Subject: Robot for palletizing cartons at our packing lines

Hello,

We stack cartons by hand at the end of our packing lines, and the weight is wearing people out. We want a floor-standing palletizing robot with its gripper, for our own halls and for resale. We expect to take 300 a year.

A carton weighs up to 20 kg. It is 400 to 600 mm long, 200 to 210 mm wide and 150 to 250 mm high. The lids are only tucked in, so a carton cannot hang from its top, and the conveyor leaves no room beneath it. Cartons must stay level all the way.

Conveyor and pallets stand all round the robot. Carton centres lie 900 to 1,600 mm from its turning centre. Pallet decks are 150 mm above the floor, and the finished stack reaches 900 mm above the floor. Please allow a full turn, 150°/s in the main movements and 450°/s for turning a carton. Cartons should land within 2 mm of the same place each time.

The foot has a floor area of 700 x 700 mm, plugs not counted. Our mezzanine allows 450 kg for robot and gripper. The hall is dusty, so we ask for IP54. Other tools must fit the flange, which is to be ISO 9409-1-50-4-M6.

Our control cabinet stands apart. It supplies 400 V drives and 24 V, and we have air at 6 bar. Mean power should stay near 700 W. If current or air fails, the carton must not drop. After an emergency stop, one person at the robot must be able to free a jammed arm.

We aim at a works cost of 18,000 euros for robot and gripper, without the cabinet. How and where the pieces are made is up to you.

Regards,
Head of packing engineering

---

**What a 20 kg carton asks of the arm**

1. **Load.** I allow 17 kg for the gripper, so flange and drives carry 37 kg. The hard places are the top layer at 1,600 mm and the lowest layer at 900 mm.

2. **An arm, not a gantry.** A gantry over this circle would span more than 3.2 m and put posts among the pallets. An arm with links of 705 and 755 mm stands on one foot. Opened to 160°, the links put the wrist pivot 1,438 mm from the shoulder axis. The flange then reaches 175 + 1,438 + 205 = 1,818 mm.

**Keeping the carton level without a motor**

3. **Level rods.** A driven tilt axis would hold 37 x 9.81 x 0.205 = 74 N m all day, and needs another motor, reducer and brake. Two parallelograms do it with rods and a bell crank on the elbow. This leaves four driven axes and serves the cost aim.

4. **Their price is travel.** The upper parallelogram folds flat with the forearm 50° above level. The controller stops at 32°, and a bumper at 34°. The shoulder moves from 40° back to 85° forward, which keeps the lower parallelogram at least 21° from flat.

**Torque, axis by axis**

5. **One motor design for three axes.** It gives 9.7 N m and 3,600 rpm, and 900 a year share tooling and spares.

   - **Waist:** 24:76 teeth and a 36.75:1 hollow reducer give 116:1, rated 900 N m. Loaded inertia at full reach is estimated at 217 kg m², so the 1,900 N m peak reaches 150°/s in 217 x 2.62 / 1,900 = 0.3 s. The gears sit before the reducer. Their 0.16 mm of play becomes 0.16 / 76 / 36.75 x 1,818 = 0.1 mm at the flange.
   - **Shoulder:** wrist, gripper and carton ask 48 x 9.81 x 1.438 = 677 N m. With the arm's own weight I estimate 1,180 N m. At 141:1 the drive is rated 1,160 N m.
   - **Elbow:** 48 x 9.81 x 0.755 = 356 N m, about 400 with the forearm. The 129:1 drive is rated 780 N m.
   - **Flange:** a 400 W motor and a 50:1 strain wave set give 39 N m. Gripper and longest carton have about 1.5 kg m², so 450°/s takes 1.5 x 7.85 / 39 = 0.3 s.

   The reducers of the main axes bring their own main bearings. At the flange, the waist's start at full reach pushes the load sideways at 2.62 / 0.3 x 1.82 = 15.9 m/s². Carton and gripper hang 0.31 and about 0.17 m below the crossed roller bearing, and tilt it with (20 x 0.31 + 17 x 0.17) x 15.9 = 145 N m. With side load and weight it sees 2 x 145 / 0.088 + 37 x 15.9 + 0.44 x 363 = 4.0 kN, against 29.5 kN static.

6. **A spring balancer at the shoulder.** A larger motor would also close the gap of 20 N m, but the three axes would no longer share one design. At full reach the spring pulls 4.9 kN on a lever of 132 mm, which is 650 N m. The drive keeps about 530 N m.

**A full turn, with stops**

7. **A dragged waist stop.** A fixed lug would take its own width out of the full turn. Here a dog takes a slider along a rod until a buffer meets the foot at ±182°. The waist brings ½ x 217 x 2.62² = 745 J, and the spinning rotor and gears add about 100 J. A buffer of 73 mm would take only 790 J at half its length, so the buffers are 80 mm long and take 790 x 80 / 73 = 866 J. That is only 2% above an estimated 845 J, and not shown to be enough: the inertia is to be worked out from the pieces, and a full-speed stop is to be tested. Shoulder, elbow and level links also stop on polyurethane.

**Holding a carton by its sides**

8. **Side clamp.** Suction needs a sound lid and forks need room below, and the cartons offer neither. One jaw closes toward a fixed padded plate. The gap runs from 231 to 181 mm.

9. **Grip force.** A 40 mm cylinder gives 686 N at 6 bar, about 630 N after friction. Two pads at a friction of 0.5 hold 630 N, against 196 N of carton. The waist's start adds to that: at 1,600 mm it pushes the carton sideways at 2.62 / 0.3 x 1.6 = 14 m/s², and full speed pulls it outward at 2.62² x 1.6 = 11 m/s², together 20 x √(9.81² + 14² + 11²) = 407 N. With a carton, the controller therefore gives start and stop 0.8 s each, for 20 x √(9.81² + 5.2² + 11²) = 313 N and a margin of 2. A lift that starts at the same time is not in this sum; how far it must be slowed is to be worked out before release.

10. **Guiding.** The pads lie 92 mm below the cylinder, so the grip tilts the jaw with 686 x 0.092 = 63 N m. Two carriages, each with two ball bushes 100 mm apart, take this as 316 N a bush. The bushes are rated 880 N.

11. **Failure.** Without current the valve clamps. Without air, a check valve on the cylinder keeps the jaw shut.

**Weight where it moves**

12. **Iron below, aluminium from the elbow on.** Foot, turning frame and lower arm are ductile iron. Forearm, bell crank, upper rod and wrist are A356, because each kilogram there loads the shoulder, and most of them the elbow too.

**Cables through the joints**

13. **One harness.** It rises through the hollow waist, where 920 mm of slack braid takes the twist. It then runs inside the lower arm and the front of the forearm, and across the wrist between two short pivot pins. Clips hold it on both sides of each joint that it crosses. A rotary union with a slip ring takes air and signal past the flange axis.

14. **Release.** Four guarded buttons on the foot open the brakes from a feed that a stop leaves live. A key switch at the cabinet turns this feed on and locks the drives out.

**Making**

- **Large bodies:** sand cast and machined. At 300 a year, patterns cost far less than dies, and lugs and cable ways come with the casting. Walls take draft, and the hollow arms need openings for their cores.
- **Waist ring, turntable, stool:** cast iron, turned.
- **Pins, shafts, hubs, motor shields:** turned from bar; seal tracks are ground.
- **Motor housings, gripper frame:** sawn from extrusion.
- **Jaw, fingers, covers:** laser-cut, and bent where needed.
- **Gears:** hobbed, case-hardened, bores ground.
- **Gaskets, pads:** die cut.
- **Bought:** reducers, bearings, seals, frameless motor sets, brakes, resolvers, wrist motor, buffers and air parts.

**Assembly and service**

1. Build motors, balancer, wrist cartridge and gripper on benches.
2. Fit waist stop, cable tube and reducer to the foot, then ring and centre gear.
3. Lower turntable and frame together; add the waist motor.
4. Fit shoulder reducer, motor, bumpers and lower arm.
5. Hang the forearm with its reducer; add motor and wrist.
6. Lay the harness; fit cartridge, union and gripper; plug the harness in and close the covers.
7. Fit bell crank, balancer and rods. Fill the gearboxes, and set the axes with gauges.

Once two hoses and a plug are pulled, the gripper comes off by four screws from above. The flange drive comes out as one cartridge.

**Check against the brief**

- **20 kg carton:** met by the drives at full reach; pad friction to be tested.
- **Carton sizes:** met; the grip spans 181 to 231 mm, the jaws reach at most 133 mm down a carton of 150, and the back plate is 700 mm long.
- **Level:** met by the rods, which are as long as their links, 705 and 755 mm.
- **900 to 1,600 mm, stack to 900 mm:** met. At the far top about 100 mm of lift remains, less than a carton's height, so the far places of that layer are filled first. The gripper must rise 130 mm to clear a carton, so there it has to draw back as it rises. This works for a carton that points at the robot; one that lies across can stand out to about 1,605 mm. This sets the wrist's offset of 205 mm: with 190 mm it could stand only to 1,605 - 15 = 1,590 mm, and miss the brief by 10 mm.
- **Full turn:** met, ±180°.
- **Speeds:** met; the shoulder is closest, at 3,600 / 141 x 6 = 153°/s.
- **2 mm repeatability:** to be tested.
- **Foot area:** met, 564 x 596 mm with the connector plate's sockets.
- **450 kg:** met, 398 kg estimated.
- **IP54:** missed. Motors, gear rooms and plugs are still to be tested for it, but the cable ways stay open and drain through the foot. Boards, socket backs and bare cable ends must go into a gasketed box with glands, whose room in the foot is to be worked out.
- **Flange standard:** met, with four M6 on a 50 mm circle, pilot 31.5 and pin hole 6; the rotary union comes off for other tools.
- **400 V, 24 V, 6 bar:** met; the motors take 400 V, brakes and valve 24 V, and the grip is reckoned at 6 bar. **700 W mean:** to be tested.
- **Current or air failure:** met by valve and check valve; how long the trapped air holds is to be tested. A pressure switch must come loose with the robot, but is not in the model yet; it goes into the air line just ahead of the inlet, and is wired to the cabinet. As soon as the supply fails, the controller rests the carton on the nearest free place, and keeps it there until air returns. **Hand release:** missed. It needs the key at the cabinet first, and a released shoulder or elbow can sink under its load. The key switch must move to the foot and also short these two motors' windings, so that the arm sinks slowly. Its place, contacts and wiring are to be worked out, and how slowly the arm sinks is to be tested.
- **Cost:** not costed; all pieces and the assembly must be priced against the 18,000 euros before release. Level rods, the common motor, sand castings and slotted profile serve it.

Weak spots, all still open:

- The gripper needs about 28 mm free beside its fixed side and 30 to 40 mm beside the open jaw, so it cannot pack a layer tight. The buyer must be asked whether the pallet patterns allow these gaps; the answer isn't in yet.
- Without the balancer, the shoulder brake gives 8 x 141 = 1,128 N m, less than the 1,180 of the loaded arm at full reach. The arm must be propped before the balancer comes off. The shoulder needs a brake above 1,180 / 141 = 8.4 N m; its size and room in the motor are to be worked out.
- The wrist's bridge is estimated at 150 N/mm² at peak torque, still to be tested. A start of 0.8 s with a carton still brings about 150 x 0.3 / 0.8 = 56 N/mm², and sand-cast A356-T6 endures only about 60 N/mm². That is too close, and misses the strength that daily work needs. The bridge must be thicker; how much is to be worked out.
- Buffers are replaced after a crash. A full-speed crash of the level links, with the arm far back, can bend their pivot parts, which must then be inspected. Thicker pins and trunnion or a longer bumper must prevent this; which, and by how much, is to be worked out.

Six changes are not in the model below yet: the gasketed box, the key switch on the foot, the thicker bridge, the pressure switch, the stronger shoulder brake and the better level stop. All must be done before we release the robot.

design.py (build123d, millimetres) builds the pieces and their assembly, and ends with product, the parts list, where each made piece names the folder of its shop programs. Its other words: bodies: what moves as one, the first standing still; joins: how the copies of a body hold; joints: a tree, each at 0 in the pose drawn; stops: copies that meet at the end of a range; loops: pins that close a linkage; couples: gears, screws, belts and cables; springs: their two ends; order: each copy with the way it comes from, and how far; show: about six seconds of the product at work; stands: false if it is held, hung or bolted down; mounted: what a wall, door or bench holds; carries: the load of its use; yearly: how many are made in a year; spec: the ratings, loads, sizes and flows of such a product; drives: what moves each axis; tools: tool points with their payload; unit: two parts of one bought reducer or screw; harnesses: wires and cables with their ends, holds and runs, cut to length; tolerances: datums, sizes and fits that matter, by piece. Part 1 of 5:

FILE: design.py
"""Four-axis carton palletizer with level links, spring balancer and side-clamp gripper."""
from collections import namedtuple
from functools import cache
from math import acos, atan2, cos, degrees, dist, hypot, pi, radians, sin, tan

from build123d import *


# ---------------------------------------------------------------- kinds of feature
PX, NX, PY, NY, PZ, NZ = (1, 0, 0), (-1, 0, 0), (0, 1, 0), (0, -1, 0), (0, 0, 1), (0, 0, -1)
ON, UNDER = (Align.CENTER, Align.CENTER, Align.MIN), (Align.CENTER, Align.CENTER, Align.MAX)
PITCH = {3: 0.5, 4: 0.7, 5: 0.8, 6: 1, 8: 1.25, 10: 1.5, 12: 1.75, 16: 2, 20: 2.5}  # ISO 261 coarse
CLEAR = {3: 3.4, 4: 4.5, 5: 5.5, 6: 6.6, 8: 9, 10: 11, 12: 13.5, 16: 18.5}
CAP_HEAD = {3: (5.5, 2.5), 4: (7, 3), 5: (8.5, 4), 6: (10, 5), 8: (13, 6), 10: (16, 8), 12: (18, 10)}  # ISO 4762: head, key

# A turned piece along z: from start, steps of (diameter, z at which it ends); grooves and threads are (diameter, from, to).
# Ramps are the corners (nominal diameter, z) that a seal has to pass, and fillets the loaded shoulders (z, radius).
Turned = namedtuple("Turned", "start outside inside edge grooves threads ramps fillets", defaults=((), 0.5, (), (), (), ()))
# Holes: their mouths, and the way out of the metal. sink is a counterbore (diameter, depth).
Holes = namedtuple("Holes", "at out d depth kind through sink pitch", defaults=("drill", True, None, None))
# A milled round seat or spot face. cored: the hole that is there before; a fit has a lead-in and a finish cut.
Seat = namedtuple("Seat", "at out d depth cored fit", defaults=(0, False))
# A milled rectangular face or slot, open at both ends of its length.
Flat = namedtuple("Flat", "at out along length width depth")
# A milled slot with round ends.
Slot = namedtuple("Slot", "at out along length width depth")
# A lead-in of a seat, so long and at that angle to its axis, and the groove for a snap ring in one.
Lead = namedtuple("Lead", "at out d size angle", defaults=(45,))
Groove = namedtuple("Groove", "at out d width bore")
# The chamfer that breaks the edge of a faced boss; d is what it leaves of the face.
Rim = namedtuple("Rim", "at out d depth", defaults=(2,))
# Where a casting is poured, on its parting.
Gate = namedtuple("Gate", "at out wide high")


def polar(r, angle, centre=(0, 0)):
    return centre[0] + r * cos(radians(angle)), centre[1] + r * sin(radians(angle))


def ring(circle, count, start=0, centre=(0, 0)):
    return [polar(circle / 2, start + 360 * k / count, centre) for k in range(count)]


def grid(xs, ys):
    return [(x, y) for x in xs for y in ys]


def both(v, centre=0):
    return centre - v, centre + v


def about(centre, points):
    return [(centre[0] + x, centre[1] + y) for x, y in points]


def level(points, z):
    return [(x, y, z) for x, y in points]


def clear(at, out, screw, depth, sink=0):
    return Holes(at, out, CLEAR[screw], depth, sink=(CAP_HEAD[screw][0] + (1 if screw < 8 else 2), sink) if sink else None)


def tapped(at, out, d, depth, through=False, pitch=None):
    return Holes(at, out, d, depth, "tap", through, None, pitch or PITCH[d])


def reamed(at, out, d, depth, through=False):
    return Holes(at, out, d, depth, "ream", through)


def faced(at, out, d, cored=0, depth=4):
    """A round face at that place, cleared of its casting stock."""
    return Seat(tuple(p + depth * o for p, o in zip(at, out)), out, d, depth, cored)


def gauge_hole(at, out, depth, through=False):
    """One of two holes that a gauge pin lines up to master an axis."""
    return reamed([at], out, 8, depth, through)


def dressed(gate, top, length=70):
    """The small flat that is left where a gate is milled off, from that far above its parting."""
    (x, y, z), (u, v, _) = gate.at, gate.out
    return Flat((x + 10 * u, y + 10 * v, z + top), PZ if top > 0 else NZ, (-v, u, 0), length, 20, abs(top) + gate.high + 4)


DRAFT, STOCK = 1.5, 3  # of the castings
SLIP, EASY, TIGHT = 0.04, 0.1, 0.08  # play of a turned and of a milled pilot fit, and a press fit's excess; all on the shaft
RING_SLIP, RING_TIGHT, CUP_TIGHT, UNIT_EASY = 0.03, 0.01, 0.04, 0.06  # the same for bought rings and units, on what they sit in or on
TRUE = 0.02  # play of the pilots that line up gears, bearings and resolvers
MID_H7 = 0.02  # the middle of the H7 band of a bore of 110 to 190
RAMP, RAMP_ANGLE = 2, 30  # the lead-in of an O-ring or a seal's lip
SHIM = 1  # nominal; chosen at assembly to set each pair of taper bearings

# ---------------------------------------------------------------- skeleton and pose; side views are (forward, up)
SHOULDER = (175, 615)
ARM_LENGTH, FOREARM_LENGTH, HAND_OFFSET = 705, 755, 205
CRANK_REAR, CRANK_FRONT = (-260, 140), (180, 217)  # the short sides of the two parallelograms
WAIST_TURN, ARM_LEAN, FOREARM_DROP = 25, 8, 2
ARM_BACK, ARM_FORWARD, ELBOW_SHUT, ELBOW_OPEN, FOREARM_RISE = 40, 85, 35, 160, 32
WAIST_RANGE, OVERRUN = 180, 2  # each axis meets its buffer so far beyond its range
ELBOW = polar(ARM_LENGTH, 90 + ARM_LEAN, SHOULDER)
WRIST_PIVOT = polar(FOREARM_LENGTH, -FOREARM_DROP, ELBOW)
ROD_FOOT = (SHOULDER[0] + CRANK_REAR[0], SHOULDER[1] + CRANK_REAR[1])
TRUNNION = (-300, 578)  # the balancer's pivot on the frame
CLEVIS = (-30, 129)  # and that on the lower arm
ARM_FACE, BALANCER_SIDE, LOWER_ROD_SIDE, UPPER_ROD_SIDE = -57, -104, -221, -110  # across the robot

# ---------------------------------------------------------------- buffers of the three main axes; nothing but polyurethane lies in a dog's path
# The elbow meets flat buffers end on; they lie in the gap between the two arms.
BUFFER_FACE, BUFFER_LONG, BUFFER_PLATE, BUFFER_BOLTS = (25, 60), 35, 5, grid((0,), both(10))  # length and fastening

# The shoulder and the level links meet bumpers end on. Squeezed to half its length, one takes 490 J at 33 kN; the loaded shoulder brings 460 J at full speed.
BUMPER_D, BUMPER_LONG, BUMPER_THREAD, BUMPER_STUD, BUMPER_LUG = 50, 60, 10, 16, (26, 58)


def bumper_base(tip, heading, long=BUMPER_LONG):
    """In side view, the foot of a bumper that points that way along x and ends at that place."""
    return Pos(*polar(-long, heading, tip)) * Rot(0, 0, heading)


def bumper_lug(base):
    return base * panel(BUMPER_LUG, 4, (-BUMPER_LUG[0] / 2, 0))


def bumper_seat(base, root, z):
    """A bumper stands square on the drafted face of its lug, which is drawn from that root."""
    return base * Pos(0, 0, root) * Rot(0, DRAFT if z < root else -DRAFT, 0) * Pos(0, 0, z - root) * Rot(0, 90, 0)


def bumper_thread(seat):
    return tapped([tuple(seat.position)], tuple(seat.z_axis.direction), BUMPER_THREAD, BUMPER_STUD + 2)


# ---------------------------------------------------------------- main motor, from its flange face
MOTOR_SQUARE, MOTOR_ROUND, MOTOR_LENGTH = 130, 148, 184
FLANGE_SQUARE, FLANGE_ROUND, FLANGE_THICK, MOTOR_PILOT = 136, 182, 12, 110
STACK_FROM, STACK_TO, STATOR_D, STATOR_BORE, ROTOR_D, ROTOR_BORE = 24, 84, 115, 71, 70, 32
HOUSING_BORE, REAR_BORE, SHIELD_SEAT, BRAKE_AT, HOUSING_END = 104, 120, 102, 110, 174
BRAKE_D, BRAKE_LENGTH, RESOLVER_D, RESOLVER_FLANGE, RESOLVER_LENGTH = 103, 43, 38, 53, 16
BRAKE_END, RESOLVER_AT = BRAKE_AT + BRAKE_LENGTH, HOUSING_END - RESOLVER_LENGTH
SHRINK, SHIELD_PILOT, STATOR_SCREW = 0.1, 116, (MOTOR_SQUARE / 2, 0, 36)  # the stack is shrunk in, and keyed by a set screw in its groove
SHAFT_D, SHAFT_END, SHAFT_SHOULDER, FRONT_BEARING_AT, REAR_BEARING_AT, MOTOR_NOSE = 22, -50, -12, -2, 93, -11
JOURNAL = 30  # its step down to the shaft's end is the seat that each drive gear is clamped against, with 120 MPa
FRONT_BEARING, SHAFT_SEAL = (JOURNAL, 62, 16), (JOURNAL, 47, 7)  # 6206
WAVE_AT, WAVE_HIGH = REAR_BEARING_AT + 12, 2  # the wave washer behind the floating bearing, 4 high when free
MOTOR_BOLTS, TIE_BOLTS, SHIELD_BOLTS, BRAKE_BOLTS, RESOLVER_BOLTS = ring(165, 4, 45), ring(134, 4, 45), ring(112, 4), ring(90, 3, 30), ring(46, 2, 90)
MOTOR_SOCKETS = [(MOTOR_SQUARE / 2, y, 161) for y in both(14)]
SOCKET_FLANGE, SOCKET_FLANGE_THICK, SOCKET_HOLE, SOCKET_BOLTS = 26, 3, 16.25, grid(both(10), both(10))  # its four screws clock each socket, key toward the lid
KEY_WIDE, KEY_LONG, KEY_DEEP, KEYWAY_DEEP = 6, 18, 3.5, 2.8  # DIN 6885 A
KEYS = [(SHAFT_D, (SHAFT_END + SHAFT_SHOULDER) / 2), (19, BRAKE_AT + 10)]  # shaft diameter, middle of the key
LEAD_WAY, LEAD_WAY_D = polar(54.5, -45), 8
FRONT_SHIELD = Turned(MOTOR_NOSE, [(60, -8), (MOTOR_PILOT - TRUE, 0), (FLANGE_ROUND, FLANGE_THICK), (SHIELD_PILOT - TRUE, 15)],
                      [(SHAFT_SEAL[1], -4), (42, -3), (54, FRONT_BEARING_AT), (FRONT_BEARING[1] + RING_SLIP, 15)], grooves=[(106, -5.6, -2.4)])
FRONT_SHIELD_CUTS = [clear(level(MOTOR_BOLTS, 0), NZ, 8, FLANGE_THICK), clear(level(TIE_BOLTS, 0), NZ, 6, FLANGE_THICK, 6.5)]
MOTOR_HOUSING = Turned(FLANGE_THICK, [(MOTOR_ROUND, HOUSING_END)],
                       [(SHIELD_PILOT + MID_H7, STACK_FROM - 2), (STATOR_D - SHRINK, STACK_TO), (HOUSING_BORE, SHIELD_SEAT), (REAR_BORE, HOUSING_END)])
MOTOR_HOUSING_CUTS = [tapped(level(TIE_BOLTS, FLANGE_THICK), NZ, 6, 17), tapped(level(TIE_BOLTS, HOUSING_END), PZ, 6, 19),
                      tapped(level(SHIELD_BOLTS, SHIELD_SEAT), PZ, 4, 10), Holes(MOTOR_SOCKETS, PX, SOCKET_HOLE, 10), tapped([STATOR_SCREW], PX, 6, 8, True),
                      tapped([(x, y + u, z + v) for x, y, z in MOTOR_SOCKETS for u, v in SOCKET_BOLTS], PX, 3, 11, True)]
REAR_SHIELD = Turned(REAR_BEARING_AT - 1, [(56, SHIELD_SEAT), (REAR_BORE - TRUE, BRAKE_AT)], [(42 + RING_SLIP, WAVE_AT + WAVE_HIGH), (33, BRAKE_AT)])
REAR_SHIELD_CUTS = [clear(level(SHIELD_BOLTS, BRAKE_AT), PZ, 4, 8), tapped(level(BRAKE_BOLTS, BRAKE_AT), PZ, 5, 8, True), Holes([(*LEAD_WAY, BRAKE_AT)], PZ, LEAD_WAY_D, 8)]
MOTOR_LID = Turned(HOUSING_END - 2, [(REAR_BORE - TRUE, HOUSING_END), (MOTOR_ROUND, MOTOR_LENGTH)], [(RESOLVER_FLANGE, HOUSING_END), (0, MOTOR_LENGTH)])  # its recess centres the resolver
MOTOR_LID_CUTS = [clear(level(TIE_BOLTS, MOTOR_LENGTH), PZ, 6, 10, 6.5), tapped(level(RESOLVER_BOLTS, HOUSING_END), NZ, 3, 6.5)]
MOTOR_SHAFT = Turned(SHAFT_END, [(SHAFT_D - 0.01, SHAFT_SHOULDER), (JOURNAL + RING_TIGHT, 14), (38, STACK_FROM), (ROTOR_BORE - 0.03, 86), (25, REAR_BEARING_AT),
                                 (20 + RING_TIGHT, 108), (19 - 0.02, 134), (16, RESOLVER_AT + 1), (12 + 0.02, HOUSING_END - 1)])
MOTOR_SHAFT_CUTS = [tapped([(0, 0, SHAFT_END)], NZ, 8, 20), *[Slot((d / 2, 0, z), PX, PZ, KEY_LONG, KEY_WIDE, KEY_DEEP) for d, z in KEYS]]

# ---------------------------------------------------------------- cycloidal reducers
Reducer = namedtuple("Reducer", "flange pilot hub seat thick case_bolts hub_bolts motor_at wall ratio")
SHOULDER_REDUCER = Reducer(222, 190, 160, -25, 20, ring(204, 16, 11.25), ring(124, 12, 15), 35, 18, 141)
ELBOW_REDUCER = Reducer(190, 160, 130, -31, 16, ring(175, 16, 11.25), ring(104, 8, 22.5), 60, 22, 129)
REDUCER_FRONT, REDUCER_BACK, INPUT_TIP, DRUM_PLUGS = -53, 13, -28, ring(154, 2, 90)
WAIST_SEAT, WAIST_TOP, WAIST_FLANGE, WAIST_PILOT, WAIST_HUB, WAIST_BORE, WAIST_RATIO = 222, 294, 250, 199, 170, 71, 36.75
WAIST_HUB_BOLTS, WAIST_CASE_BOLTS, GEAR_BOLTS = ring(142, 9, 10), ring(230, 14), ring(108, 6)
MODULE, PINION_TEETH, GEAR_TEETH, BACKLASH, GEAR_FROM, GEAR_TO = 2, 24, 76, 0.08, 304, 320
DRAIN_R, DRAIN_ANGLE, DRAIN_D, DRAIN_AT = 71, 70, 8, 211  # the oil leaves by a port in the hub and a gallery in the foot
DRAIN_PORT = polar(DRAIN_R, DRAIN_ANGLE)

# ---------------------------------------------------------------- waist stop: a dog drags a slider against either buffer, which leaves a full turn
# The slider runs on two PTFE bushes, which lock only at a friction of 0.45, and its two buffers shroud them.
# Squeezed to half its length, a buffer takes 866 J at 43 kN; the waist brings 745 J at full reach, load and speed, and its rotor and gears 100 J.
TABLE_CIRCLE, WAIST_DOG_ANGLE, WAIST_DOG, WAIST_DOG_R, WAIST_DOG_HIGH, DOG_SLOT_DEEP = 370, -33.75, (28, 28), 181, 15, 6  # the dog sits in a slot of the ring, which takes its push
SLIDER_ANGLE, SLIDER_THICK, SLIDER_LONG, SLIDER_TRAVEL, STOP_ROD_D, STOP_ROD_R, STOP_ROD_AT = WAIST_DOG_ANGLE + WAIST_RANGE, 20, 76, 30, 30, 206, 212
SLIDER_BUSH, WAIST_BUFFER, STOP_LUG = (STOP_ROD_D, 34, 20), (40, 70, 80), (70, 28)  # bore, outside and length; width and thickness
STOP_LUGS_AT = SLIDER_THICK / 2 + WAIST_BUFFER[2] + SLIDER_TRAVEL + STOP_LUG[1] / 2
STOP_ROD_END = STOP_LUGS_AT + STOP_LUG[1] / 2
STOP_ROD = Turned(-STOP_ROD_END, [(STOP_ROD_D - EASY, STOP_ROD_END)], edge=1, grooves=[(STOP_ROD_D - 6, *both(3.5, STOP_LUGS_AT))])
WAIST_DOG_BOLT, WAIST_DOG_CUTS = polar(WAIST_DOG_R, WAIST_DOG_ANGLE), [tapped([(0, 0, WAIST_DOG_HIGH)], PZ, 12, WAIST_DOG_HIGH + DOG_SLOT_DEEP, True)]
SLIDER_CUTS = [Seat((0, 0, SLIDER_LONG / 2), PZ, SLIDER_BUSH[1], SLIDER_LONG + 1, 0, True), Lead((0, 0, -SLIDER_LONG / 2), NZ, SLIDER_BUSH[1], 0.5)]
WAIST_GAUGE_R = 185


def along_stop(v, z=STOP_ROD_AT):
    """A point of the foot, so far along the stop rod from its middle."""
    return (*polar(v, SLIDER_ANGLE - 90, polar(STOP_ROD_R, SLIDER_ANGLE)), z)


# ---------------------------------------------------------------- foot
FOOT_HALF, FOOT_UNDER, FOOT_PLATE, FOOT_WALL = (282, 268), 8, 30, 15
BOX_HALF, BOX_SIDE, BOX_BULGE, BOX_TOP = 258, 139, 241, 160
PLINTH_R, PLINTH_HALF, PLINTH_REAR, PLINTH_TOP, PANEL_AT = 184, 122, -190, 174, 296
NECK_R, NECK_TOP, DECK_UNDER, NOTCH_HALF, NOTCH_FLOOR, NOTCH_EDGE = 162, 259, 200, 52, 126, 5
NECK_PAD, NECK_PAD_TOP = (20, 28), 238
PANEL_MID, PANEL_SIZE, PANEL_WINDOW, PANEL_THICK = 92, (222, 132), (190, 100), 3
GASKET, SQUEEZED, LID_AT, DRAINS = 1.5, 1.2, PLINTH_TOP + 2, grid(both(40), (0,))
LID_MID, LID_SIZE, LID_WINDOW, COVER_THICK, COVER_CORNER, WINDOW_CORNER = (24, 247), (170, 72), (126, 56), 2, 6, 8
PANEL_BOLTS, LID_BOLTS = grid((-103, 0, 103), both(58)), grid(both(76), both(26))
BOTTOM_BOLTS = [*grid(both(252), both(90)), *grid(both(114), (270,)), *grid(both(100), (-220,))]
FOOT_CLIP, FOOT_CLIP_AT, EARTH_POST = (-165, 70), 80, (96, 205)
LUG_MIDDLES, FOOT_GATE = grid(both(212), both(210)), Gate((FOOT_HALF[0] - 2, 0, FOOT_UNDER), PX, 60, 19)
STOP_BED, STOP_LUG_TOP, DRAIN_MOUTH, DRAIN_WAY = PLINTH_TOP + 1, STOP_ROD_AT + 37, (*polar(NECK_R - 1, DRAIN_ANGLE), DRAIN_AT), (*polar(1, DRAIN_ANGLE), 0)
FOOT_TOOLING = Holes(level(grid(both(268), (-130, -35, 130)), FOOT_PLATE), PZ, 6.6, FOOT_PLATE - FOOT_UNDER)  # to clamp it by
FOOT_CROSS_HOLES = [Holes([along_stop(STOP_ROD_END)], (*polar(1, SLIDER_ANGLE - 90), 0), STOP_ROD_D, 2 * STOP_ROD_END),
                    tapped([along_stop(STOP_LUGS_AT, STOP_LUG_TOP)], PZ, 6, 23, True),
                    Holes([DRAIN_MOUTH], DRAIN_WAY, 9, NECK_R - DRAIN_R - 1), tapped([DRAIN_MOUTH], DRAIN_WAY, 10, 11, pitch=1)]
FOOT_CUTS = [
    Holes(level([*grid(both(250), both(232)), *grid(both(180), both(240))], FOOT_PLATE), PZ, CLEAR[16], FOOT_PLATE + STOCK),  # M16 floor bolts
    Holes(level(grid(both(254), both(172)), FOOT_PLATE), PZ, 12, FOOT_PLATE + STOCK),
    *[Flat((x, y, -STOCK), NZ, PX, 160, 140, STOCK) for x, y in LUG_MIDDLES],
    dressed(FOOT_GATE, -12, 2 * FOOT_HALF[1]), faced((0, 0, DECK_UNDER), NZ, 180, 54), faced((0, 0, WAIST_SEAT), PZ, 190, 54),
    Seat((0, 0, WAIST_SEAT), PZ, 80, 6, 54, True),
    clear(level(WAIST_HUB_BOLTS, WAIST_SEAT), PZ, 12, WAIST_SEAT - DECK_UNDER),
    *[Holes([(*DRAIN_PORT, WAIST_SEAT)], PZ, d, depth, through=False) for d, depth in ((13, 2), (DRAIN_D, WAIST_SEAT - DRAIN_AT + 5))],
    gauge_hole((0, WAIST_GAUGE_R, PLINTH_TOP), PZ, 9),
    Flat((0, PANEL_AT + 6, PANEL_MID), PY, PX, 260, 180, 6),
    tapped([(x, PANEL_AT, PANEL_MID + z) for x, z in PANEL_BOLTS], PY, 5, 8),
    Flat((*LID_MID, LID_AT + 4), PZ, PY, LID_SIZE[1] + 8, LID_SIZE[0] + 8, 4), tapped(level(about(LID_MID, LID_BOLTS), LID_AT), PZ, 5, 9),
    tapped(level(BOTTOM_BOLTS, FOOT_UNDER), NZ, 5, 10),
    tapped(level([FOOT_CLIP, EARTH_POST], FOOT_CLIP_AT), NZ, 6, 14)]
TUBE_BORE, TUBE_TOP = 52, 347
CABLE_TUBE = Turned(WAIST_SEAT - 6, [(80 + TIGHT, WAIST_SEAT), (WAIST_BORE - SLIP, 240), (60, TUBE_TOP)], [(65, WAIST_SEAT - 2), (TUBE_BORE, TUBE_TOP)], 1, [(67, 229, 232.2)])
TUBE_LINER = Turned(CABLE_TUBE.start, [(63, WAIST_SEAT - 2.2), (TUBE_BORE - 0.3, TUBE_TOP + 9)], [(45, TUBE_TOP + 9)], 1.2)  # its collar is trapped under the tube

# ---------------------------------------------------------------- turntable
RING_AT, TABLE_AT, TABLE_FLANGE, TABLE_CEILING, TABLE_TOP, TABLE_PILOT = 262, 280, 293, 323, 345, 312
WAIST_MOTOR_ANGLE, STOOL_TOP, STOOL_PILOT = -8, 396, 64
WAIST_MOTOR = polar(MODULE * (PINION_TEETH + GEAR_TEETH) / 2, WAIST_MOTOR_ANGLE)
TABLE_DOWEL_ANGLE, DOWEL_SLOT = 78.75, (10, 8 + SLIP)  # the pilot centres the turntable, and the ring's dowel only clocks it, in a radial slot
TABLE_DOWEL, *TABLE_BOLTS = (at for at in ring(TABLE_CIRCLE, 16, TABLE_DOWEL_ANGLE) if dist(at, WAIST_DOG_BOLT) > WAIST_DOG[1])  # the dog's screw has one of the places
FRAME_BOLTS = [(0, 96), (48, 86), (0, 138), (48, 128), (0, -96), (0, -140), (-55, -126), (-92, -92)]
FRAME_DOWELS, STOOL_BOLTS, TABLE_PLUGS = [(24, 112), (-52, -92)], ring(82, 4, 45), [(-128, -25), (-62, 122)]
CLIP_POSTS, POST_HIGH, TABLE_GAUGE = [(-116, 62), (100, 98)], 50, polar(WAIST_GAUGE_R, 45)
WAIST_RING = Turned(RING_AT, [(390, TABLE_AT), (TABLE_PILOT - TRUE, WAIST_TOP)], [(WAIST_PILOT, TABLE_AT), (284, WAIST_TOP)], 1,  # its pilot enters before the gear's bearing
                    [(308, 283, 286.2)], ramps=[(WAIST_PILOT, RING_AT)])
WAIST_RING_CUTS = [clear(level(WAIST_CASE_BOLTS, RING_AT), NZ, 10, 18), tapped(level(TABLE_BOLTS, RING_AT), NZ, 8, 18, True), reamed([(*TABLE_DOWEL, RING_AT)], NZ, 8, 18, True),
                   Slot((*WAIST_DOG_BOLT, RING_AT), NZ, (*polar(1, WAIST_DOG_ANGLE), 0), sum(WAIST_DOG), WAIST_DOG[1], DOG_SLOT_DEEP), clear([(*WAIST_DOG_BOLT, RING_AT)], NZ, 12, 18),
                   gauge_hole((*TABLE_GAUGE, RING_AT), NZ, 18, True)]
TURNTABLE = Turned(TABLE_AT, [(398, TABLE_FLANGE), (342, TABLE_TOP)], [(TABLE_PILOT, TABLE_CEILING), (90 + RING_SLIP, 334), (72, 337), (80, TABLE_TOP)], 1,
                   ramps=[(TABLE_PILOT, TABLE_AT)])
TURNTABLE_CUTS = [clear(level([*TABLE_BOLTS, TABLE_GAUGE], TABLE_AT), NZ, 8, 13), clear([(*WAIST_DOG_BOLT, TABLE_AT)], NZ, 12, 13),
                  Slot((*TABLE_DOWEL, TABLE_AT), NZ, (*polar(1, TABLE_DOWEL_ANGLE), 0), *DOWEL_SLOT, TABLE_FLANGE - TABLE_AT + 1),
                  clear(level(FRAME_BOLTS, TABLE_TOP), PZ, 12, 22), reamed(level(FRAME_DOWELS, TABLE_TOP), PZ, 8, 12),
                  Seat((*WAIST_MOTOR, TABLE_TOP), PZ, STOOL_PILOT, 22, 0, True), Lead((*WAIST_MOTOR, TABLE_TOP), PZ, STOOL_PILOT, RAMP, RAMP_ANGLE),
                  clear(level(about(WAIST_MOTOR, STOOL_BOLTS), TABLE_TOP), PZ, 8, 22), Holes(level(about(WAIST_MOTOR, STOOL_BOLTS), TABLE_CEILING), NZ, 15, 9, through=False),
                  tapped(level(TABLE_PLUGS, TABLE_TOP), PZ, 10, 22, True, 1), tapped(level(CLIP_POSTS, TABLE_TOP), PZ, 6, 14)]
MOTOR_STOOL = Turned(TABLE_TOP - 9, [(STOOL_PILOT - SLIP, TABLE_TOP), (102, 381), (FLANGE_ROUND, STOOL_TOP)], [(54, 382), (66, 387), (MOTOR_PILOT + MID_H7, STOOL_TOP)],
                     grooves=[(STOOL_PILOT - 4, 338, 341.2)], ramps=[(MOTOR_PILOT, STOOL_TOP)])
MOTOR_STOOL_CUTS = [tapped(level(MOTOR_BOLTS, STOOL_TOP), PZ, 8, 15, True), tapped(level(STOOL_BOLTS, TABLE_TOP), NZ, 8, 19)]
CENTRE_GEAR = Turned(GEAR_FROM, [(MODULE * (GEAR_TEETH + 2), GEAR_TO)], [(85, GEAR_TO)])
CENTRE_GEAR_CUTS = [clear(level(GEAR_BOLTS, GEAR_TO), PZ, 6, 16, 7)]
PINION_TIP, PINION_FACE = GEAR_FROM - STOOL_TOP - 1, 18
WAIST_PINION = Turned(PINION_TIP, [(MODULE * (PINION_TEETH + 2), PINION_TIP + PINION_FACE), (38, SHAFT_SHOULDER)], [(SHAFT_D, SHAFT_SHOULDER)])
PINION_CAP = Turned(PINION_TIP - 4, [(35, PINION_TIP), (SHAFT_D - 0.1, PINION_TIP + 10)], [(14, PINION_TIP + 4.5), (CLEAR[8], PINION_TIP + 10)])

# ---------------------------------------------------------------- pins and eyes
EYE_R, EYE_WIDE, EYE_BORE, FORK_GAP, ROD_WIDE, ROD_NECK, ROD_DEEP = 27, 36, 35, 40, 36, 24, 32
FORK_CAST, EYE_SEAT, RACE_HALF, EYE_SHOULDER, SNAP_RING = FORK_GAP + 4, EYE_BORE - CUP_TIGHT, 6, 3, (32, 36.6, 1.5)
LINK_PIN = Turned(-24, [(12, -6), (20 - 0.02, 28), (25, FORK_GAP), (36 - SLIP, 48)], edge=1, grooves=[(9.5, -9.5, -6)], threads=[(12, -24, -9.5)])
PIN_KEY, PIN_KEY_DEEP = 10, 8
PIN_COLLAR = Turned(0, [(25, 12)], [(20.1, 12)], 0.3)
EYE_RING = Turned(RACE_HALF + EYE_SHOULDER + 0.5, [(EYE_SEAT + TIGHT, EYE_WIDE / 2), (44, 19.8)], [(25.4, 19.8)], 0.4)  # trapped by lug and pin head
PIN_BUSH_D, PIN_BUSH_LONG, PIN_PILOT = 32, 30, 7  # in aluminium, pin and collar are clamped to a steel bush
PIN_BUSH = Turned(-PIN_BUSH_LONG - 4, [(38, -PIN_BUSH_LONG), (PIN_BUSH_D + TIGHT, 0)], [(0, -PIN_PILOT), (20, 0)])
PIN_BUSH_CUTS = [tapped([(0, 0, PIN_BUSH.start)], NZ, 12, -PIN_BUSH.start - PIN_PILOT, True)]
STUB_D, STUB_REACH, STUB_FLANGE, STUB_BOLTS, CUP_SEAT = 35, 40, 10, ring(54, 4, 45), 47 - CUP_TIGHT
STUB_PIN = Turned(-STUB_REACH - 15, [(25 - 0.03, -STUB_REACH), (STUB_D - 0.03, 0), (70, STUB_FLANGE)], edge=1)
STUB_PIN_CUTS = [clear(level(STUB_BOLTS, STUB_FLANGE), PZ, 6, STUB_FLANGE, 6)]
EYE_FACE, LUG_FACE, STUB_FACE, WRIST_STUB_FACE = 51, 50, 75, 73  # across the faces of eyes and bosses, inside their chamfers


def bush_seat(at, way, thick):
    """The seat for a pin bush, which goes in from the back of a lug whose face looks that way."""
    flange, back = (*at[:2], at[2] - way * PIN_BUSH_LONG), (0, 0, -way)
    return [faced(at, (0, 0, way), 60), Rim(at, (0, 0, way), LUG_FACE), Seat(at, (0, 0, way), PIN_BUSH_D, PIN_BUSH_LONG + 1, 0, True),
            faced(flange, back, 41, depth=thick - PIN_BUSH_LONG), Lead(flange, back, PIN_BUSH_D, 1)]


def fork_seat(at, middle, left, thick):
    """The bore for a link pin's head in a fork's left lug, and through it the pilot bore and thread in the right one."""
    face = middle + FORK_GAP / 2
    return [Seat((*at, left), NZ, 36, face - left, 0, True), Seat((*at, face), NZ, 20, PIN_PILOT, 0, True), tapped([(*at, face + PIN_PILOT)], NZ, 12, thick - PIN_PILOT, True)]


def stub_seat(at, way, face=STUB_FACE):
    return [faced(at, (0, 0, way), 88), Rim(at, (0, 0, way), face), Seat(at, (0, 0, way), STUB_D, STUB_REACH - 1, 0, True),
            tapped([(at[0] + x, at[1] + y, at[2]) for x, y in STUB_BOLTS], (0, 0, way), 6, 14)]


def eye_bore(x):
    """A spherical bearing is pressed home on the shoulder, and kept by a snap ring."""
    half, neck = EYE_WIDE / 2, EYE_BORE - 4
    return [Seat((x, 0, half), PZ, EYE_SEAT, half + RACE_HALF, 0, True), Seat((x, 0, -RACE_HALF), PZ, neck, EYE_SHOULDER + 1),
            Groove((x, 0, RACE_HALF + SNAP_RING[2] + 0.1), PZ, SNAP_RING[1], SNAP_RING[2] + 0.1, EYE_BORE),
            Seat((x, 0, -half), NZ, EYE_SEAT, half - RACE_HALF - EYE_SHOULDER, 0, True)]


def eye_seat(x):
    sides = [((x, 0, way * EYE_WIDE / 2), (0, 0, way)) for way in (1, -1)]
    return [*[cut for side in sides for cut in (faced(*side, 60), Rim(*side, EYE_FACE))], *eye_bore(x)]


def gearbox_pilots(centre, reducer):
    """The H7 bores for reducer and motor. They are too large for a boring head, and are honed in line after milling."""
    return [Seat((*centre, reducer.seat), NZ, reducer.pilot + MID_H7, REDUCER_BACK + 3 - reducer.seat, reducer.pilot - 8, True),
            Seat((*centre, reducer.motor_at - reducer.wall), NZ, MOTOR_PILOT + MID_H7, reducer.wall + 1, MOTOR_PILOT - 8, True)]


def gearbox_seats(centre, reducer):
    """What a drum has for its reducer on the left and its motor on the right, each with a ramp for its O-ring."""
    case, motor = gearbox_pilots(centre, reducer)
    return [faced(case.at, NZ, reducer.flange + 12, case.cored, 5), case, Lead(case.at, NZ, case.d, RAMP, RAMP_ANGLE),
            tapped(level(about(centre, reducer.case_bolts), reducer.seat), NZ, 8, 21),
            faced((*centre, reducer.motor_at), PZ, FLANGE_ROUND + 4, motor.cored), motor, Lead((*centre, reducer.motor_at), PZ, motor.d, RAMP, RAMP_ANGLE),
            tapped(level(about(centre, MOTOR_BOLTS), reducer.motor_at), PZ, 8, reducer.wall - 7),
            tapped(level(about(centre, DRUM_PLUGS), reducer.motor_at), PZ, 10, reducer.wall, True, 1)]


# ---------------------------------------------------------------- turning frame, drawn in side view with z across the robot
DRUM_R, DRUM_SIDES, WEB_SIDES, CHEEK_SIDES, FRAME_PARTING, MOTOR_WELL = 118, (-22, 70), (-14, 18), (-223, -194), 2, 194
COLUMN_REAR, COLUMN_FRONT, CRADLE_REAR, CRADLE_FRONT, CRADLE_UNDER, CRADLE_TOP, CHEEK_R = 60, 156, -198, -70, 351, 385, 50
FORK_SIDES, FORK_R, COLUMN_PORT, DRUM_SEAM = (-257, -175), 30, (116, 420), 184
CHEEK_FACES = both(127, BALANCER_SIDE)
DOG_R, DOG_HALF, BUMPER_AT, BUMPER_BED, SHOULDER_GAUGE_R = 150, 28, -30, -3, 142  # each bumper lies in a hollow of the web
SHOULDER_STOPS = [bumper_base(polar(DOG_R, 90 + way * turn, SHOULDER), 90 + way * (turn - 90))
                  for way, turn in ((1, ARM_BACK + OVERRUN + DOG_HALF), (-1, ARM_FORWARD + OVERRUN + DOG_HALF))]
SHOULDER_SEATS = [bumper_seat(base, BUMPER_BED, BUMPER_AT) for base in SHOULDER_STOPS]
BUMPER_HOLES = [bumper_thread(seat) for seat in SHOULDER_SEATS]
LIFTING_EYE, SOLE_LEFT, FRAME_GAUGE = (222, 762), -108, polar(SHOULDER_GAUGE_R, 90, SHOULDER)
CHEEK_CLAMPS, WEB_CLAMPS, COLUMN_CLAMP = [(-250, 505), (-140, 425)], [(-50, 595), (240, 742)], (170, 455)  # holes to clamp it by
FRAME_TOOLING = [Holes([(y, CRADLE_UNDER, x) for x, y in TABLE_BOLTS[5:8]], NY, 14, CRADLE_TOP - CRADLE_UNDER),  # a driver's way to the screws under the cradle
                 Holes([(*LIFTING_EYE, FRAME_PARTING + 8)], PZ, 22, 16), Holes([(*COLUMN_CLAMP, DRUM_SIDES[1])], PZ, 6.6, 16),
                 Holes(level(CHEEK_CLAMPS + WEB_CLAMPS, WEB_SIDES[1]), PZ, 6.6, 32), Holes(level(CHEEK_CLAMPS, CHEEK_SIDES[0]), NZ, 6.6, 32)]
SOLE_HOLES = [tapped([(y, TABLE_TOP, x) for x, y in FRAME_BOLTS], NY, 12, 22), reamed([(y, TABLE_TOP, x) for x, y in FRAME_DOWELS], NY, 8.03, 14)]
FRAME_CUTS = [
    *[Flat(((rear + front) / 2, TABLE_TOP - 10, right + 2), PZ, PX, front - rear + 12, 20, right - left + 4)  # the two soles
      for rear, front, left, right in ((COLUMN_REAR, COLUMN_FRONT, *DRUM_SIDES), (CRADLE_REAR, CRADLE_FRONT, SOLE_LEFT, WEB_SIDES[1]))],
    *gearbox_seats(SHOULDER, SHOULDER_REDUCER),
    *stub_seat((*TRUNNION, CHEEK_FACES[0]), -1), *stub_seat((*TRUNNION, CHEEK_FACES[1]), 1),
    *fork_seat(ROD_FOOT, LOWER_ROD_SIDE, FORK_SIDES[0], 26), gauge_hole((*FRAME_GAUGE, FRAME_PARTING - 8), NZ, 16, True)]

# ---------------------------------------------------------------- lower arm: x along it, y to the rear; rows are (x, front, rear, left, right)
ARM_ROWS = [(0, -94, 90, -151, -62), (150, -108, 90, -153, -60), (385, -84, 88, -149, -60), (640, -54, 68, -119, -62)]
ARM_WALL, HUB_R, HUB_LEFT, HEAD_R, HEAD_LEFT, HUB_FLOOR, ARM_CLIP_AT = 10, 100, -156, 120, -124, -75, -87
HUB_OPENING, HEAD_OPENING, HUB_COVER_BOLTS, TRUNNION_BOLTS = 150, 136, ring(166, 6), ring(156, 8, 22.5)
HUB_SEAM, HEAD_SEAM = 81, 108  # the angles of the seams across the two rims
HUB_HEADING, HEAD_HEADING, CLIP_REACH, CLIP_BEYOND = 35, -88, 18, 16  # the harness is held just beyond each axis, which spreads its bend
ARM_CLIPS = [polar(CLIP_REACH, HUB_HEADING + 90, polar(CLIP_BEYOND, HUB_HEADING)), polar(CLIP_REACH, HEAD_HEADING + 90, polar(-CLIP_BEYOND, HEAD_HEADING, (ARM_LENGTH, 0)))]
ARM_EARTH_POST = polar(32, HUB_HEADING - 90)
CLEVIS_SIDES, ARM_VENTS = (BALANCER_SIDE - 38, BALANCER_SIDE + 44), [(185, -70), (185, 55), (500, -40), (500, 45)]
ARM_TOOLING = [Holes(level(ARM_VENTS, z), out, 6.6, 34) for z, out in ((-60, PZ), (-153, NZ))]  # holes to clamp it by
ARM_GATE = Gate((-HUB_R + 1.5, 0, BALANCER_SIDE), NX, 30, 20)
ELBOW_STOP_R, ELBOW_STOP_TURN, ELBOW_GAUGE_R, DOG_TIP = 130, 24, 140, WEB_SIDES[0] - 3  # the lug of the elbow's buffers stands so far round to the rear
STOP_BOSS, ELBOW_STOP = 25, polar(ELBOW_STOP_R, 180 - ELBOW_STOP_TURN - 6, (ARM_LENGTH, 0))  # the boss under the lug and its rear buffer
BUFFER_SPREAD, BUFFER_AT = 21, ARM_FACE - 1 + BUFFER_FACE[0] / 2  # the buffers' faces lie so many degrees to either side of the lug
ELBOW_STOPS = [bumper_base(polar(ELBOW_STOP_R, face, (ARM_LENGTH, 0)), face + turn, BUFFER_LONG - (BUFFER_AT - BALANCER_SIDE) * tan(radians(DRAFT)))
               for face, turn in zip(both(BUFFER_SPREAD, 180 - ELBOW_STOP_TURN), both(90))]
BUFFER_SEATS, BUFFER_LUG_TIP = [bumper_seat(base, BALANCER_SIDE, BUFFER_AT) for base in ELBOW_STOPS], BUFFER_AT + BUFFER_FACE[0] / 2
BUFFER_HOLES = [tapped([tuple((seat * Pos(*at)).position) for at in BUFFER_BOLTS], tuple(seat.z_axis.direction), 5, 8) for seat in BUFFER_SEATS]
ARM_CUTS = [
    dressed(ARM_GATE, -52),
    *[cut for x, r in ((0, SHOULDER_REDUCER), (ARM_LENGTH, ELBOW_REDUCER)) for cut in (
        faced((x, 0, ARM_FACE + 3), PZ, r.hub + 24), Seat((x, 0, ARM_FACE + 3), PZ, r.hub + UNIT_EASY, 3, 0, True),
        clear([(x + u, v, HUB_FLOOR - 2) for u, v in r.hub_bolts], NZ, 10, 26, 2))],
    faced((0, 0, HUB_LEFT), NZ, 196, HUB_OPENING - 4), tapped(level(HUB_COVER_BOLTS, HUB_LEFT), NZ, 5, 9),
    faced((ARM_LENGTH, 0, HEAD_LEFT), NZ, 190, HEAD_OPENING - 8), Seat((ARM_LENGTH, 0, HEAD_LEFT), NZ, HEAD_OPENING, 15, HEAD_OPENING - 8, True),
    tapped([(ARM_LENGTH + x, y, HEAD_LEFT) for x, y in TRUNNION_BOLTS], NZ, 8, 14, True),
    tapped(level([*ARM_CLIPS, ARM_EARTH_POST], ARM_CLIP_AT), NZ, 6, 14),
    *fork_seat(CLEVIS, BALANCER_SIDE, CLEVIS_SIDES[0], 24),
    gauge_hole((SHOULDER_GAUGE_R, 0, DOG_TIP), PZ, 14), gauge_hole((ARM_LENGTH - ELBOW_GAUGE_R, 0, ARM_FACE - 3), PZ, 18, True)]

# ---------------------------------------------------------------- forearm: x along it, y up; rows are (x, bottom, top, left, right)
FOREARM_ROWS = [(50, -104, 106, -25, 84), (150, -88, 100, -34, 72), (215, -72, 84, -44, 56), (FOREARM_LENGTH - 6, -48, 48, -43, 43)]
FOREARM_WALL, ELBOW_R, ELBOW_SIDES, FOREARM_PARTING, NOSE_R, NOSE_HALF, NOSE_SLOT = 8, 122, (-28, 89), 27, 52, 45, 16
FOREARM_PORT, HATCH_AT, HATCH_SIZE, HATCH_WINDOW, FOREARM_PAD = 420, 618, (130, 68), (90, 48), -45
HATCH_BOLTS = grid(both(56), both(18))
BRANCH_REACH = 16  # from a branch clip's screw to its bundle
FOREARM_CLIPS, LEAD_LUG, LEAD_LUG_UNDER = [(290, CLIP_REACH + 16, FOREARM_PAD), (HATCH_AT, BRANCH_REACH, 8)], (200, -88, 37), 15
FOREARM_TOOLING = [Holes(level(grid((230,), both(36, 6)), -44), NZ, 6.6, 10), Holes(level([*grid((230,), both(36, 6)), (650, 0)], 56), PZ, 6.6, 22)]  # to clamp it by
FOREARM_GATE = Gate((0, -ELBOW_R - 1, FOREARM_PARTING), NY, 52, 8)
ELBOW_DOG_LONG, ELBOW_DOG_WIDE, FOREARM_GAUGE, GAUGE_EAR = 56, 36, polar(ELBOW_GAUGE_R, -56), (-14, 33)
ELBOW_DOGS = [(way, way * (OVERRUN + BUFFER_SPREAD) - ELBOW_STOP_TURN - reach) for way, reach in ((1, ELBOW_SHUT), (-1, ELBOW_OPEN))]  # their side, and the angle of their face
# Whichever axis raises the forearm, a bumper on its shelf meets the upper rod's rear eye 16 degrees before the level links fold flat
LEVEL_EYE = polar(hypot(*CRANK_FRONT), degrees(atan2(CRANK_FRONT[1], CRANK_FRONT[0])) - FOREARM_RISE - OVERRUN)
SHELF_AT, SHELF_ROOT, SHELF_TIP, SHELF_HEEL, SHELF_RIB, BULKHEAD = 274, -38, UPPER_ROD_SIDE - BUMPER_D / 2, -60, 20, 12
SHELF_KNEE = (SHELF_HEEL + 16, ARM_FACE - 10)  # the rib is hollowed to clear the lower arm while the elbow's buffer is squeezed
LEVEL_STOP = bumper_base((SHELF_AT, LEVEL_EYE[1] - EYE_R + (SHELF_ROOT - UPPER_ROD_SIDE) * tan(radians(DRAFT))), 90)
LEVEL_SEAT, SHELF_TOP = bumper_seat(LEVEL_STOP, SHELF_ROOT, UPPER_ROD_SIDE), LEVEL_STOP.position.Y
FOREARM_EYE = (20, 131)  # a lifting eye on the drum's bead
FOREARM_HOLES = [bumper_thread(LEVEL_SEAT), Holes([(*FOREARM_EYE, FOREARM_PARTING + 7)], PZ, 9, 14), tapped([LEAD_LUG], PZ, 6, 12), tapped(FOREARM_CLIPS[1:], NZ, 6, 14)]
FOREARM_CUTS = [
    dressed(FOREARM_GATE, 8), *gearbox_seats((0, 0), ELBOW_REDUCER),
    *[cut for way in (-1, 1) for cut in (faced((FOREARM_LENGTH, 0, way * NOSE_HALF), (0, 0, way), 90),
                                         Seat((FOREARM_LENGTH, 0, way * NOSE_HALF), (0, 0, way), CUP_SEAT, 23, 0, True),
                                         Seat((FOREARM_LENGTH, 0, way * (NOSE_HALF - 23)), (0, 0, way), 42, 2))],
    tapped([(HATCH_AT + x, y, FOREARM_PAD) for x, y in HATCH_BOLTS], NZ, 5, 13, True), gauge_hole((*FOREARM_GAUGE, GAUGE_EAR[0]), NZ, GAUGE_EAR[1] - GAUGE_EAR[0], True),
    tapped(FOREARM_CLIPS[:1], NZ, 6, 12, True)]

# ---------------------------------------------------------------- bell crank and level rods
CRANK_SIDES, CRANK_HUB, CRANK_HUB_R, CRANK_HUB_FACE = (-165, -141), (-187, -135), 40, 77
CRANK_PARTING = sum(CRANK_SIDES) / 2
CRANK_PINS = [((*CRANK_REAR, LOWER_ROD_SIDE + FORK_GAP / 2), -1, 60), ((*CRANK_FRONT, UPPER_ROD_SIDE - FORK_GAP / 2), 1, 35)]
CRANK_GATE, CRANK_TOOLING = Gate((0, -CRANK_HUB_R - 6.5, CRANK_PARTING), NY, 22, 12), Holes(level([(-120, 110), (90, 160)], CRANK_PARTING + 6), PZ, 6.6, 12)  # to clamp it by
CRANK_CUTS = [dressed(CRANK_GATE, 13),
              *[cut for z, out in zip(CRANK_HUB, (NZ, PZ))
                for cut in (faced((0, 0, z), out, 88, 36), Rim((0, 0, z), out, CRANK_HUB_FACE), Seat((0, 0, z), out, CUP_SEAT, 23, 38, True))],
              *[cut for pin in CRANK_PINS for cut in bush_seat(*pin)]]
RETAINER_END = CRANK_HUB[0] + 11  # its spigot centres it in the bearing, for the lip seal runs on its rim
RETAINER = Turned(CRANK_HUB[0], [(35, CRANK_HUB[0] + 8), (25 - TRUE, RETAINER_END)], [(CLEAR[8], RETAINER_END)])
TRUNNION_SHOULDER, TRUNNION_FACE = CRANK_HUB[1] - 8, HEAD_LEFT - 8

ELBOW_TRUNNION = Turned(RETAINER_END + SHIM, [(25 - TRUE, TRUNNION_SHOULDER), (35, TRUNNION_FACE), (176, HEAD_LEFT), (HEAD_OPENING - EASY, HEAD_LEFT + 4)], edge=1,
                        fillets=[(TRUNNION_SHOULDER, 0.8), (TRUNNION_FACE, 3)])  # the 1 mm corner of the 32005's cone clears the first
ELBOW_TRUNNION_CUTS = [clear(level(TRUNNION_BOLTS, TRUNNION_FACE), NZ, 8, 8), tapped([(0, 0, ELBOW_TRUNNION.start)], NZ, 8, 20)]
ROD_GATE = Gate((1 - EYE_R, 0, 0), NX, 12, 14)
LOWER_ROD_CUTS, UPPER_ROD_CUTS = ([Holes(level([(48, 0), (length - 48, 0)], ROD_NECK / 2), PZ, 6.6, ROD_NECK),  # two holes to clamp it by
                                   dressed(ROD_GATE, 22, 20), *eye_seat(0), *eye_seat(length)] for length in (ARM_LENGTH, FOREARM_LENGTH))

# ---------------------------------------------------------------- balancer: z from its trunnions toward the clevis
CAN_D, CAN_BORE, CAN_REAR, CAN_FRONT, SPRING_SEAT, CAN_BOSS, GUIDE_FROM = 152, 130, -146, 235, 217, 85, 160
SPRING_D, SPRING_WIRE, SPRING_COILS, SPRING_FREE, SPRING_DRESS = 124, 14, 12, 442, 0.1  # 24.5 N/mm; it presses with 2.3 to 5.2 kN, at 280 to 635 MPa
ROD_SHOULDER, SPRING_FOOT, EYE_SHANK = -446, -475, -88  # from the eye's middle; unpinned, the eye rests on the guide bush
PISTON_NUT_AT, LID_SPIGOT, CAN_SCREWS = ROD_SHOULDER - 14, 136, [(way * CAN_D / 2, 0, CAN_REAR + 7) for way in (-1, 1)]
CAN_CUTS = [cut for way, screw in zip((-1, 1), CAN_SCREWS) for cut in (  # trunnion seats, set screws and vents
    faced((way * CAN_BOSS, 0, 0), (way, 0, 0), 64), Seat((way * CAN_BOSS, 0, 0), (way, 0, 0), 28, 15, 0, True),
    tapped([screw], (way, 0, 0), 6, 9, True), Slot((way * 30, -CAN_D / 2, 50), NY, PX, 30, 10, 32))]
CAN_BORES = Turned(CAN_REAR, [(CAN_D, CAN_FRONT)], [(LID_SPIGOT, CAN_REAR + 15), (32, CAN_FRONT)])  # for the lid and the guide bush
BALANCER_LID = Turned(CAN_REAR - 4, [(CAN_D, CAN_REAR), (LID_SPIGOT - EASY, CAN_REAR + 14)], [(0, CAN_REAR), (126, CAN_REAR + 14)], 1,
                      [(LID_SPIGOT - 4, CAN_REAR + 3.5, CAN_REAR + 10.5)])
GUIDE_END, WIPER, NIPPLE_AT = CAN_FRONT + 19, (25, 32, 5), (0, -25, CAN_FRONT + 6.5)  # a grease chamber lies behind the wiper
GUIDE_BUSH = Turned(GUIDE_FROM + 3, [(32 + TIGHT, CAN_FRONT), (50, GUIDE_END)],
                    [(25.06 + TIGHT, CAN_FRONT + 2), (29, GUIDE_END - WIPER[2]), (WIPER[1], GUIDE_END)])  # pressing closes the bore
GUIDE_BUSH_CUTS = [tapped([NIPPLE_AT], NY, 6, 11, True)]
ROD_NECK_END, ROD_END, EYE_SCREW = EYE_SHANK + 11, EYE_SHANK + 34, (EYE_SHANK + 7, 0, EYE_WIDE / 2)  # a set screw in the rod's neck locks the eye
BALANCER_ROD = Turned(ROD_SHOULDER - 40, [(20, ROD_SHOULDER), (25, EYE_SHANK), (16, ROD_END)], edge=1.5,
                      grooves=[(16.4, PISTON_NUT_AT, PISTON_NUT_AT + 5), (13, EYE_SHANK, ROD_NECK_END)],
                      threads=[(20, ROD_SHOULDER - 40, PISTON_NUT_AT), (16, ROD_NECK_END, ROD_END)])
BALANCER_PISTON = Turned(SPRING_FOOT - 10, [(122, SPRING_FOOT), (92, ROD_SHOULDER)], [(72, PISTON_NUT_AT), (20.2, ROD_SHOULDER)])
BALANCER_EYE_CUTS = [*eye_bore(0), tapped([(EYE_SHANK, 0, 0)], NX, 16, 38), tapped([EYE_SCREW], PZ, 6, 11, True)]

# ---------------------------------------------------------------- wrist, in side view from its pivot; heights of axis 4 are from the pivot too
WRIST_CHEEK, WRIST_FACE, COLLAR_R, COLLAR_TOP, COLLAR_UNDER, CARTRIDGE_D = (52, 73), NOSE_HALF - 8 + SHIM + STUB_REACH, 64, -102, -146, 94
HAND_MOTOR_AT, SPLINE_AT, CUP_TOP, CUP_AT, ROLLER_AT, HUB_FACE, TOOL_FACE, UNION_HIGH = -98, -126, -142.5, -147.8, -174, -184, -195, 30
HAND_MOTOR_SQUARE, HAND_MOTOR_LENGTH, HAND_SOCKETS = 62, 140, [(31, -y, 112 + y) for y in both(10)]
HAND_MOTOR_BOLTS, SPLINE_BOLTS, CUP_BOLTS = ring(70, 4, 45), ring(75, 12), ring(30, 8, 22.5)
ROLLER_OUTER_BOLTS, ROLLER_INNER_BOLTS, FLANGE_BOLTS = ring(105, 8, 22.5), ring(65, 8, 22.5), [polar(23, a) for middle in (0, 180, 270) for a in both(14, middle)]
TOOL_PILOT, TOOL_BOLTS, TOOL_DOWEL = 31.5, ring(50, 4, 45), polar(25, 90)  # ISO 9409-1-50-4-M6
PILOT_POSITION, DOWEL_POSITION = 0.025, 0.02  # the zones in which the axes of the turned pilot and the reamed dowel hole lie
DIAMOND_PIN = (6, 5, 7, 1, 4.5)  # diameter, head, shank, land and waist: it clocks the flange on the hub, and is relieved toward the pilot that centres it
DIAMOND_PLAY, DIAMOND_TIGHT = 0.01, 0.02  # of its head, g6, in the flange and of its shank, p6, in the hub
BRIDGE_SLOPE, BRIDGE_CLIP, CHEEK_CLIP = -31, (97, -58, -BRANCH_REACH), (123, -78, WRIST_CHEEK[1])
BRIDGE_NOSE, BRIDGE_FILLET = 12, 20  # the radii of the bridge's rear end and of its roots
STAY_BOLTS = grid((HAND_OFFSET - 22, HAND_OFFSET), (-122,))
WRIST_TOOLING = Holes(level([(80, 20), (160, -20), (162, 130)], -WRIST_CHEEK[0] - 11), NZ, 6.6, 11)  # to clamp it by
WRIST_CUTS = [
    *stub_seat((0, 0, -WRIST_FACE), -1, WRIST_STUB_FACE), *stub_seat((0, 0, WRIST_FACE), 1, WRIST_STUB_FACE),
    *bush_seat((*CRANK_FRONT, UPPER_ROD_SIDE + FORK_GAP / 2), -1, 39),
    faced((HAND_OFFSET, COLLAR_UNDER, 0), NY, 160, CARTRIDGE_D - 8, 6), Seat((HAND_OFFSET, COLLAR_UNDER, 0), NY, CARTRIDGE_D, 48, CARTRIDGE_D - 8, True),
    Rim((HAND_OFFSET, COLLAR_UNDER, 0), NY, 2 * (COLLAR_R - 1)),
    tapped([(HAND_OFFSET + y, COLLAR_UNDER, x) for x, y in ROLLER_OUTER_BOLTS], NY, 5, 15), tapped(level(STAY_BOLTS, WRIST_CHEEK[1]), PZ, 5, 10),
    tapped([CHEEK_CLIP], PZ, 6, 12), tapped([BRIDGE_CLIP], (*polar(1, BRIDGE_SLOPE + 90), 0), 6, 12)]
# The floor of the grease room is a lip seal on the output hub. Its carrier goes on before the flexspline, and lies between bearing and cartridge in an O-ring
FLANGE_SEAL, CARRIER_D, CARRIER_AT, CARRIER_TOP, TRACK_END = (55, 72, 8), 92, ROLLER_AT + 15, ROLLER_AT + 24, CUP_AT - 1
SEAL_CARRIER = Turned(CARRIER_AT, [(CARRIER_D - SLIP, CARRIER_TOP)], [(87, CARRIER_TOP - FLANGE_SEAL[2]), (FLANGE_SEAL[1], CARRIER_TOP)],
                      grooves=[(CARRIER_D - 4, CARRIER_AT + 3, CARRIER_AT + 6.2)])
CARTRIDGE = Turned(ROLLER_AT + 12, [(126, COLLAR_UNDER), (CARTRIDGE_D - SLIP, HAND_MOTOR_AT)],
                   [(120, CARRIER_AT), (CARRIER_D, CARRIER_TOP + EASY), (85, SPLINE_AT + 10), (66, SPLINE_AT + 13), (50, HAND_MOTOR_AT)], ramps=[(CARRIER_D, CARRIER_AT)])
CARTRIDGE_NOTCH, HUB_NOTCH = (Slot((0, r + 3, z), NZ, PY, 10, 4, 2.5) for r, z in ((63, CARTRIDGE.start), (39, HUB_FACE)))  # a gauge lines them up to master axis 4
CARTRIDGE_CUTS = [CARTRIDGE_NOTCH, clear(level(ROLLER_OUTER_BOLTS, CARRIER_AT), NZ, 5, COLLAR_UNDER - CARRIER_AT), tapped(level(SPLINE_BOLTS, SPLINE_AT + 10), NZ, 4, 8),
                  tapped(level(HAND_MOTOR_BOLTS, HAND_MOTOR_AT), PZ, 5, 10)]
OUTPUT_HUB = Turned(HUB_FACE - 4, [(TOOL_PILOT - 0.02, HUB_FACE), (78, ROLLER_AT), (FLANGE_SEAL[0] - 0.02, TRACK_END), (40, CUP_AT), (20 - 0.02, CUP_AT + 3)],
                    ramps=[(FLANGE_SEAL[0], TRACK_END)])
OUTPUT_HUB_CUTS = [clear(level(ROLLER_INNER_BOLTS, HUB_FACE), NZ, 5, 10, 5.4), tapped(level(FLANGE_BOLTS, HUB_FACE), NZ, 5, 8), tapped(level(CUP_BOLTS, CUP_AT), PZ, 6, 15),
                   reamed([(*TOOL_DOWEL, HUB_FACE)], NZ, 6, 7), HUB_NOTCH]
TOOL_FLANGE = Turned(TOOL_FACE, [(63 - 0.02, HUB_FACE)], [(TOOL_PILOT, HUB_FACE)])
TOOL_FLANGE_CUTS = [tapped(level(TOOL_BOLTS, TOOL_FACE), NZ, 6, 11, True), reamed([(*TOOL_DOWEL, TOOL_FACE)], NZ, 6, 11, True), clear(level(FLANGE_BOLTS, TOOL_FACE), NZ, 5, 11, 5.4)]
VALVE_AT, VALVE_BOLTS, UNION_BOLTS = (HAND_OFFSET, -84), grid(both(8), (9,)), grid(both(7, HAND_OFFSET), (TOOL_FACE - 9,))

# ---------------------------------------------------------------- gripper, from the middle of its top face
PROFILE, RAIL_LONG, BAR_LONG, PLATE_SIZE, PLATE_THICK = 40, 690, 210, (150, 180), 10
SLOT_MOUTH, SLOT_LIP, SLOT_WIDE, SLOT_DEEP, LIP_ROUND, PROFILE_BORE = 8, 4, 20, 12, 0.8, 6.75
BARS_AT, GUIDES_AT, RAIL_AT = (-325, -55, 55, 325), both(265), (BAR_LONG + PROFILE) / 2
FRAME_MID, FRAME_UNDER = -PLATE_THICK - PROFILE / 2, -PLATE_THICK - PROFILE
PLATE_BOLTS = grid(BARS_AT[1:3], both(70))
JAW_LONG, JAW_HIGH, JAW_THICK, JAW_AT, JAW_FLANGE, JAW_STROKE, JAW_CORNER = 650, 205, 6, -75, 115, 50, 30  # the jaw stands closed
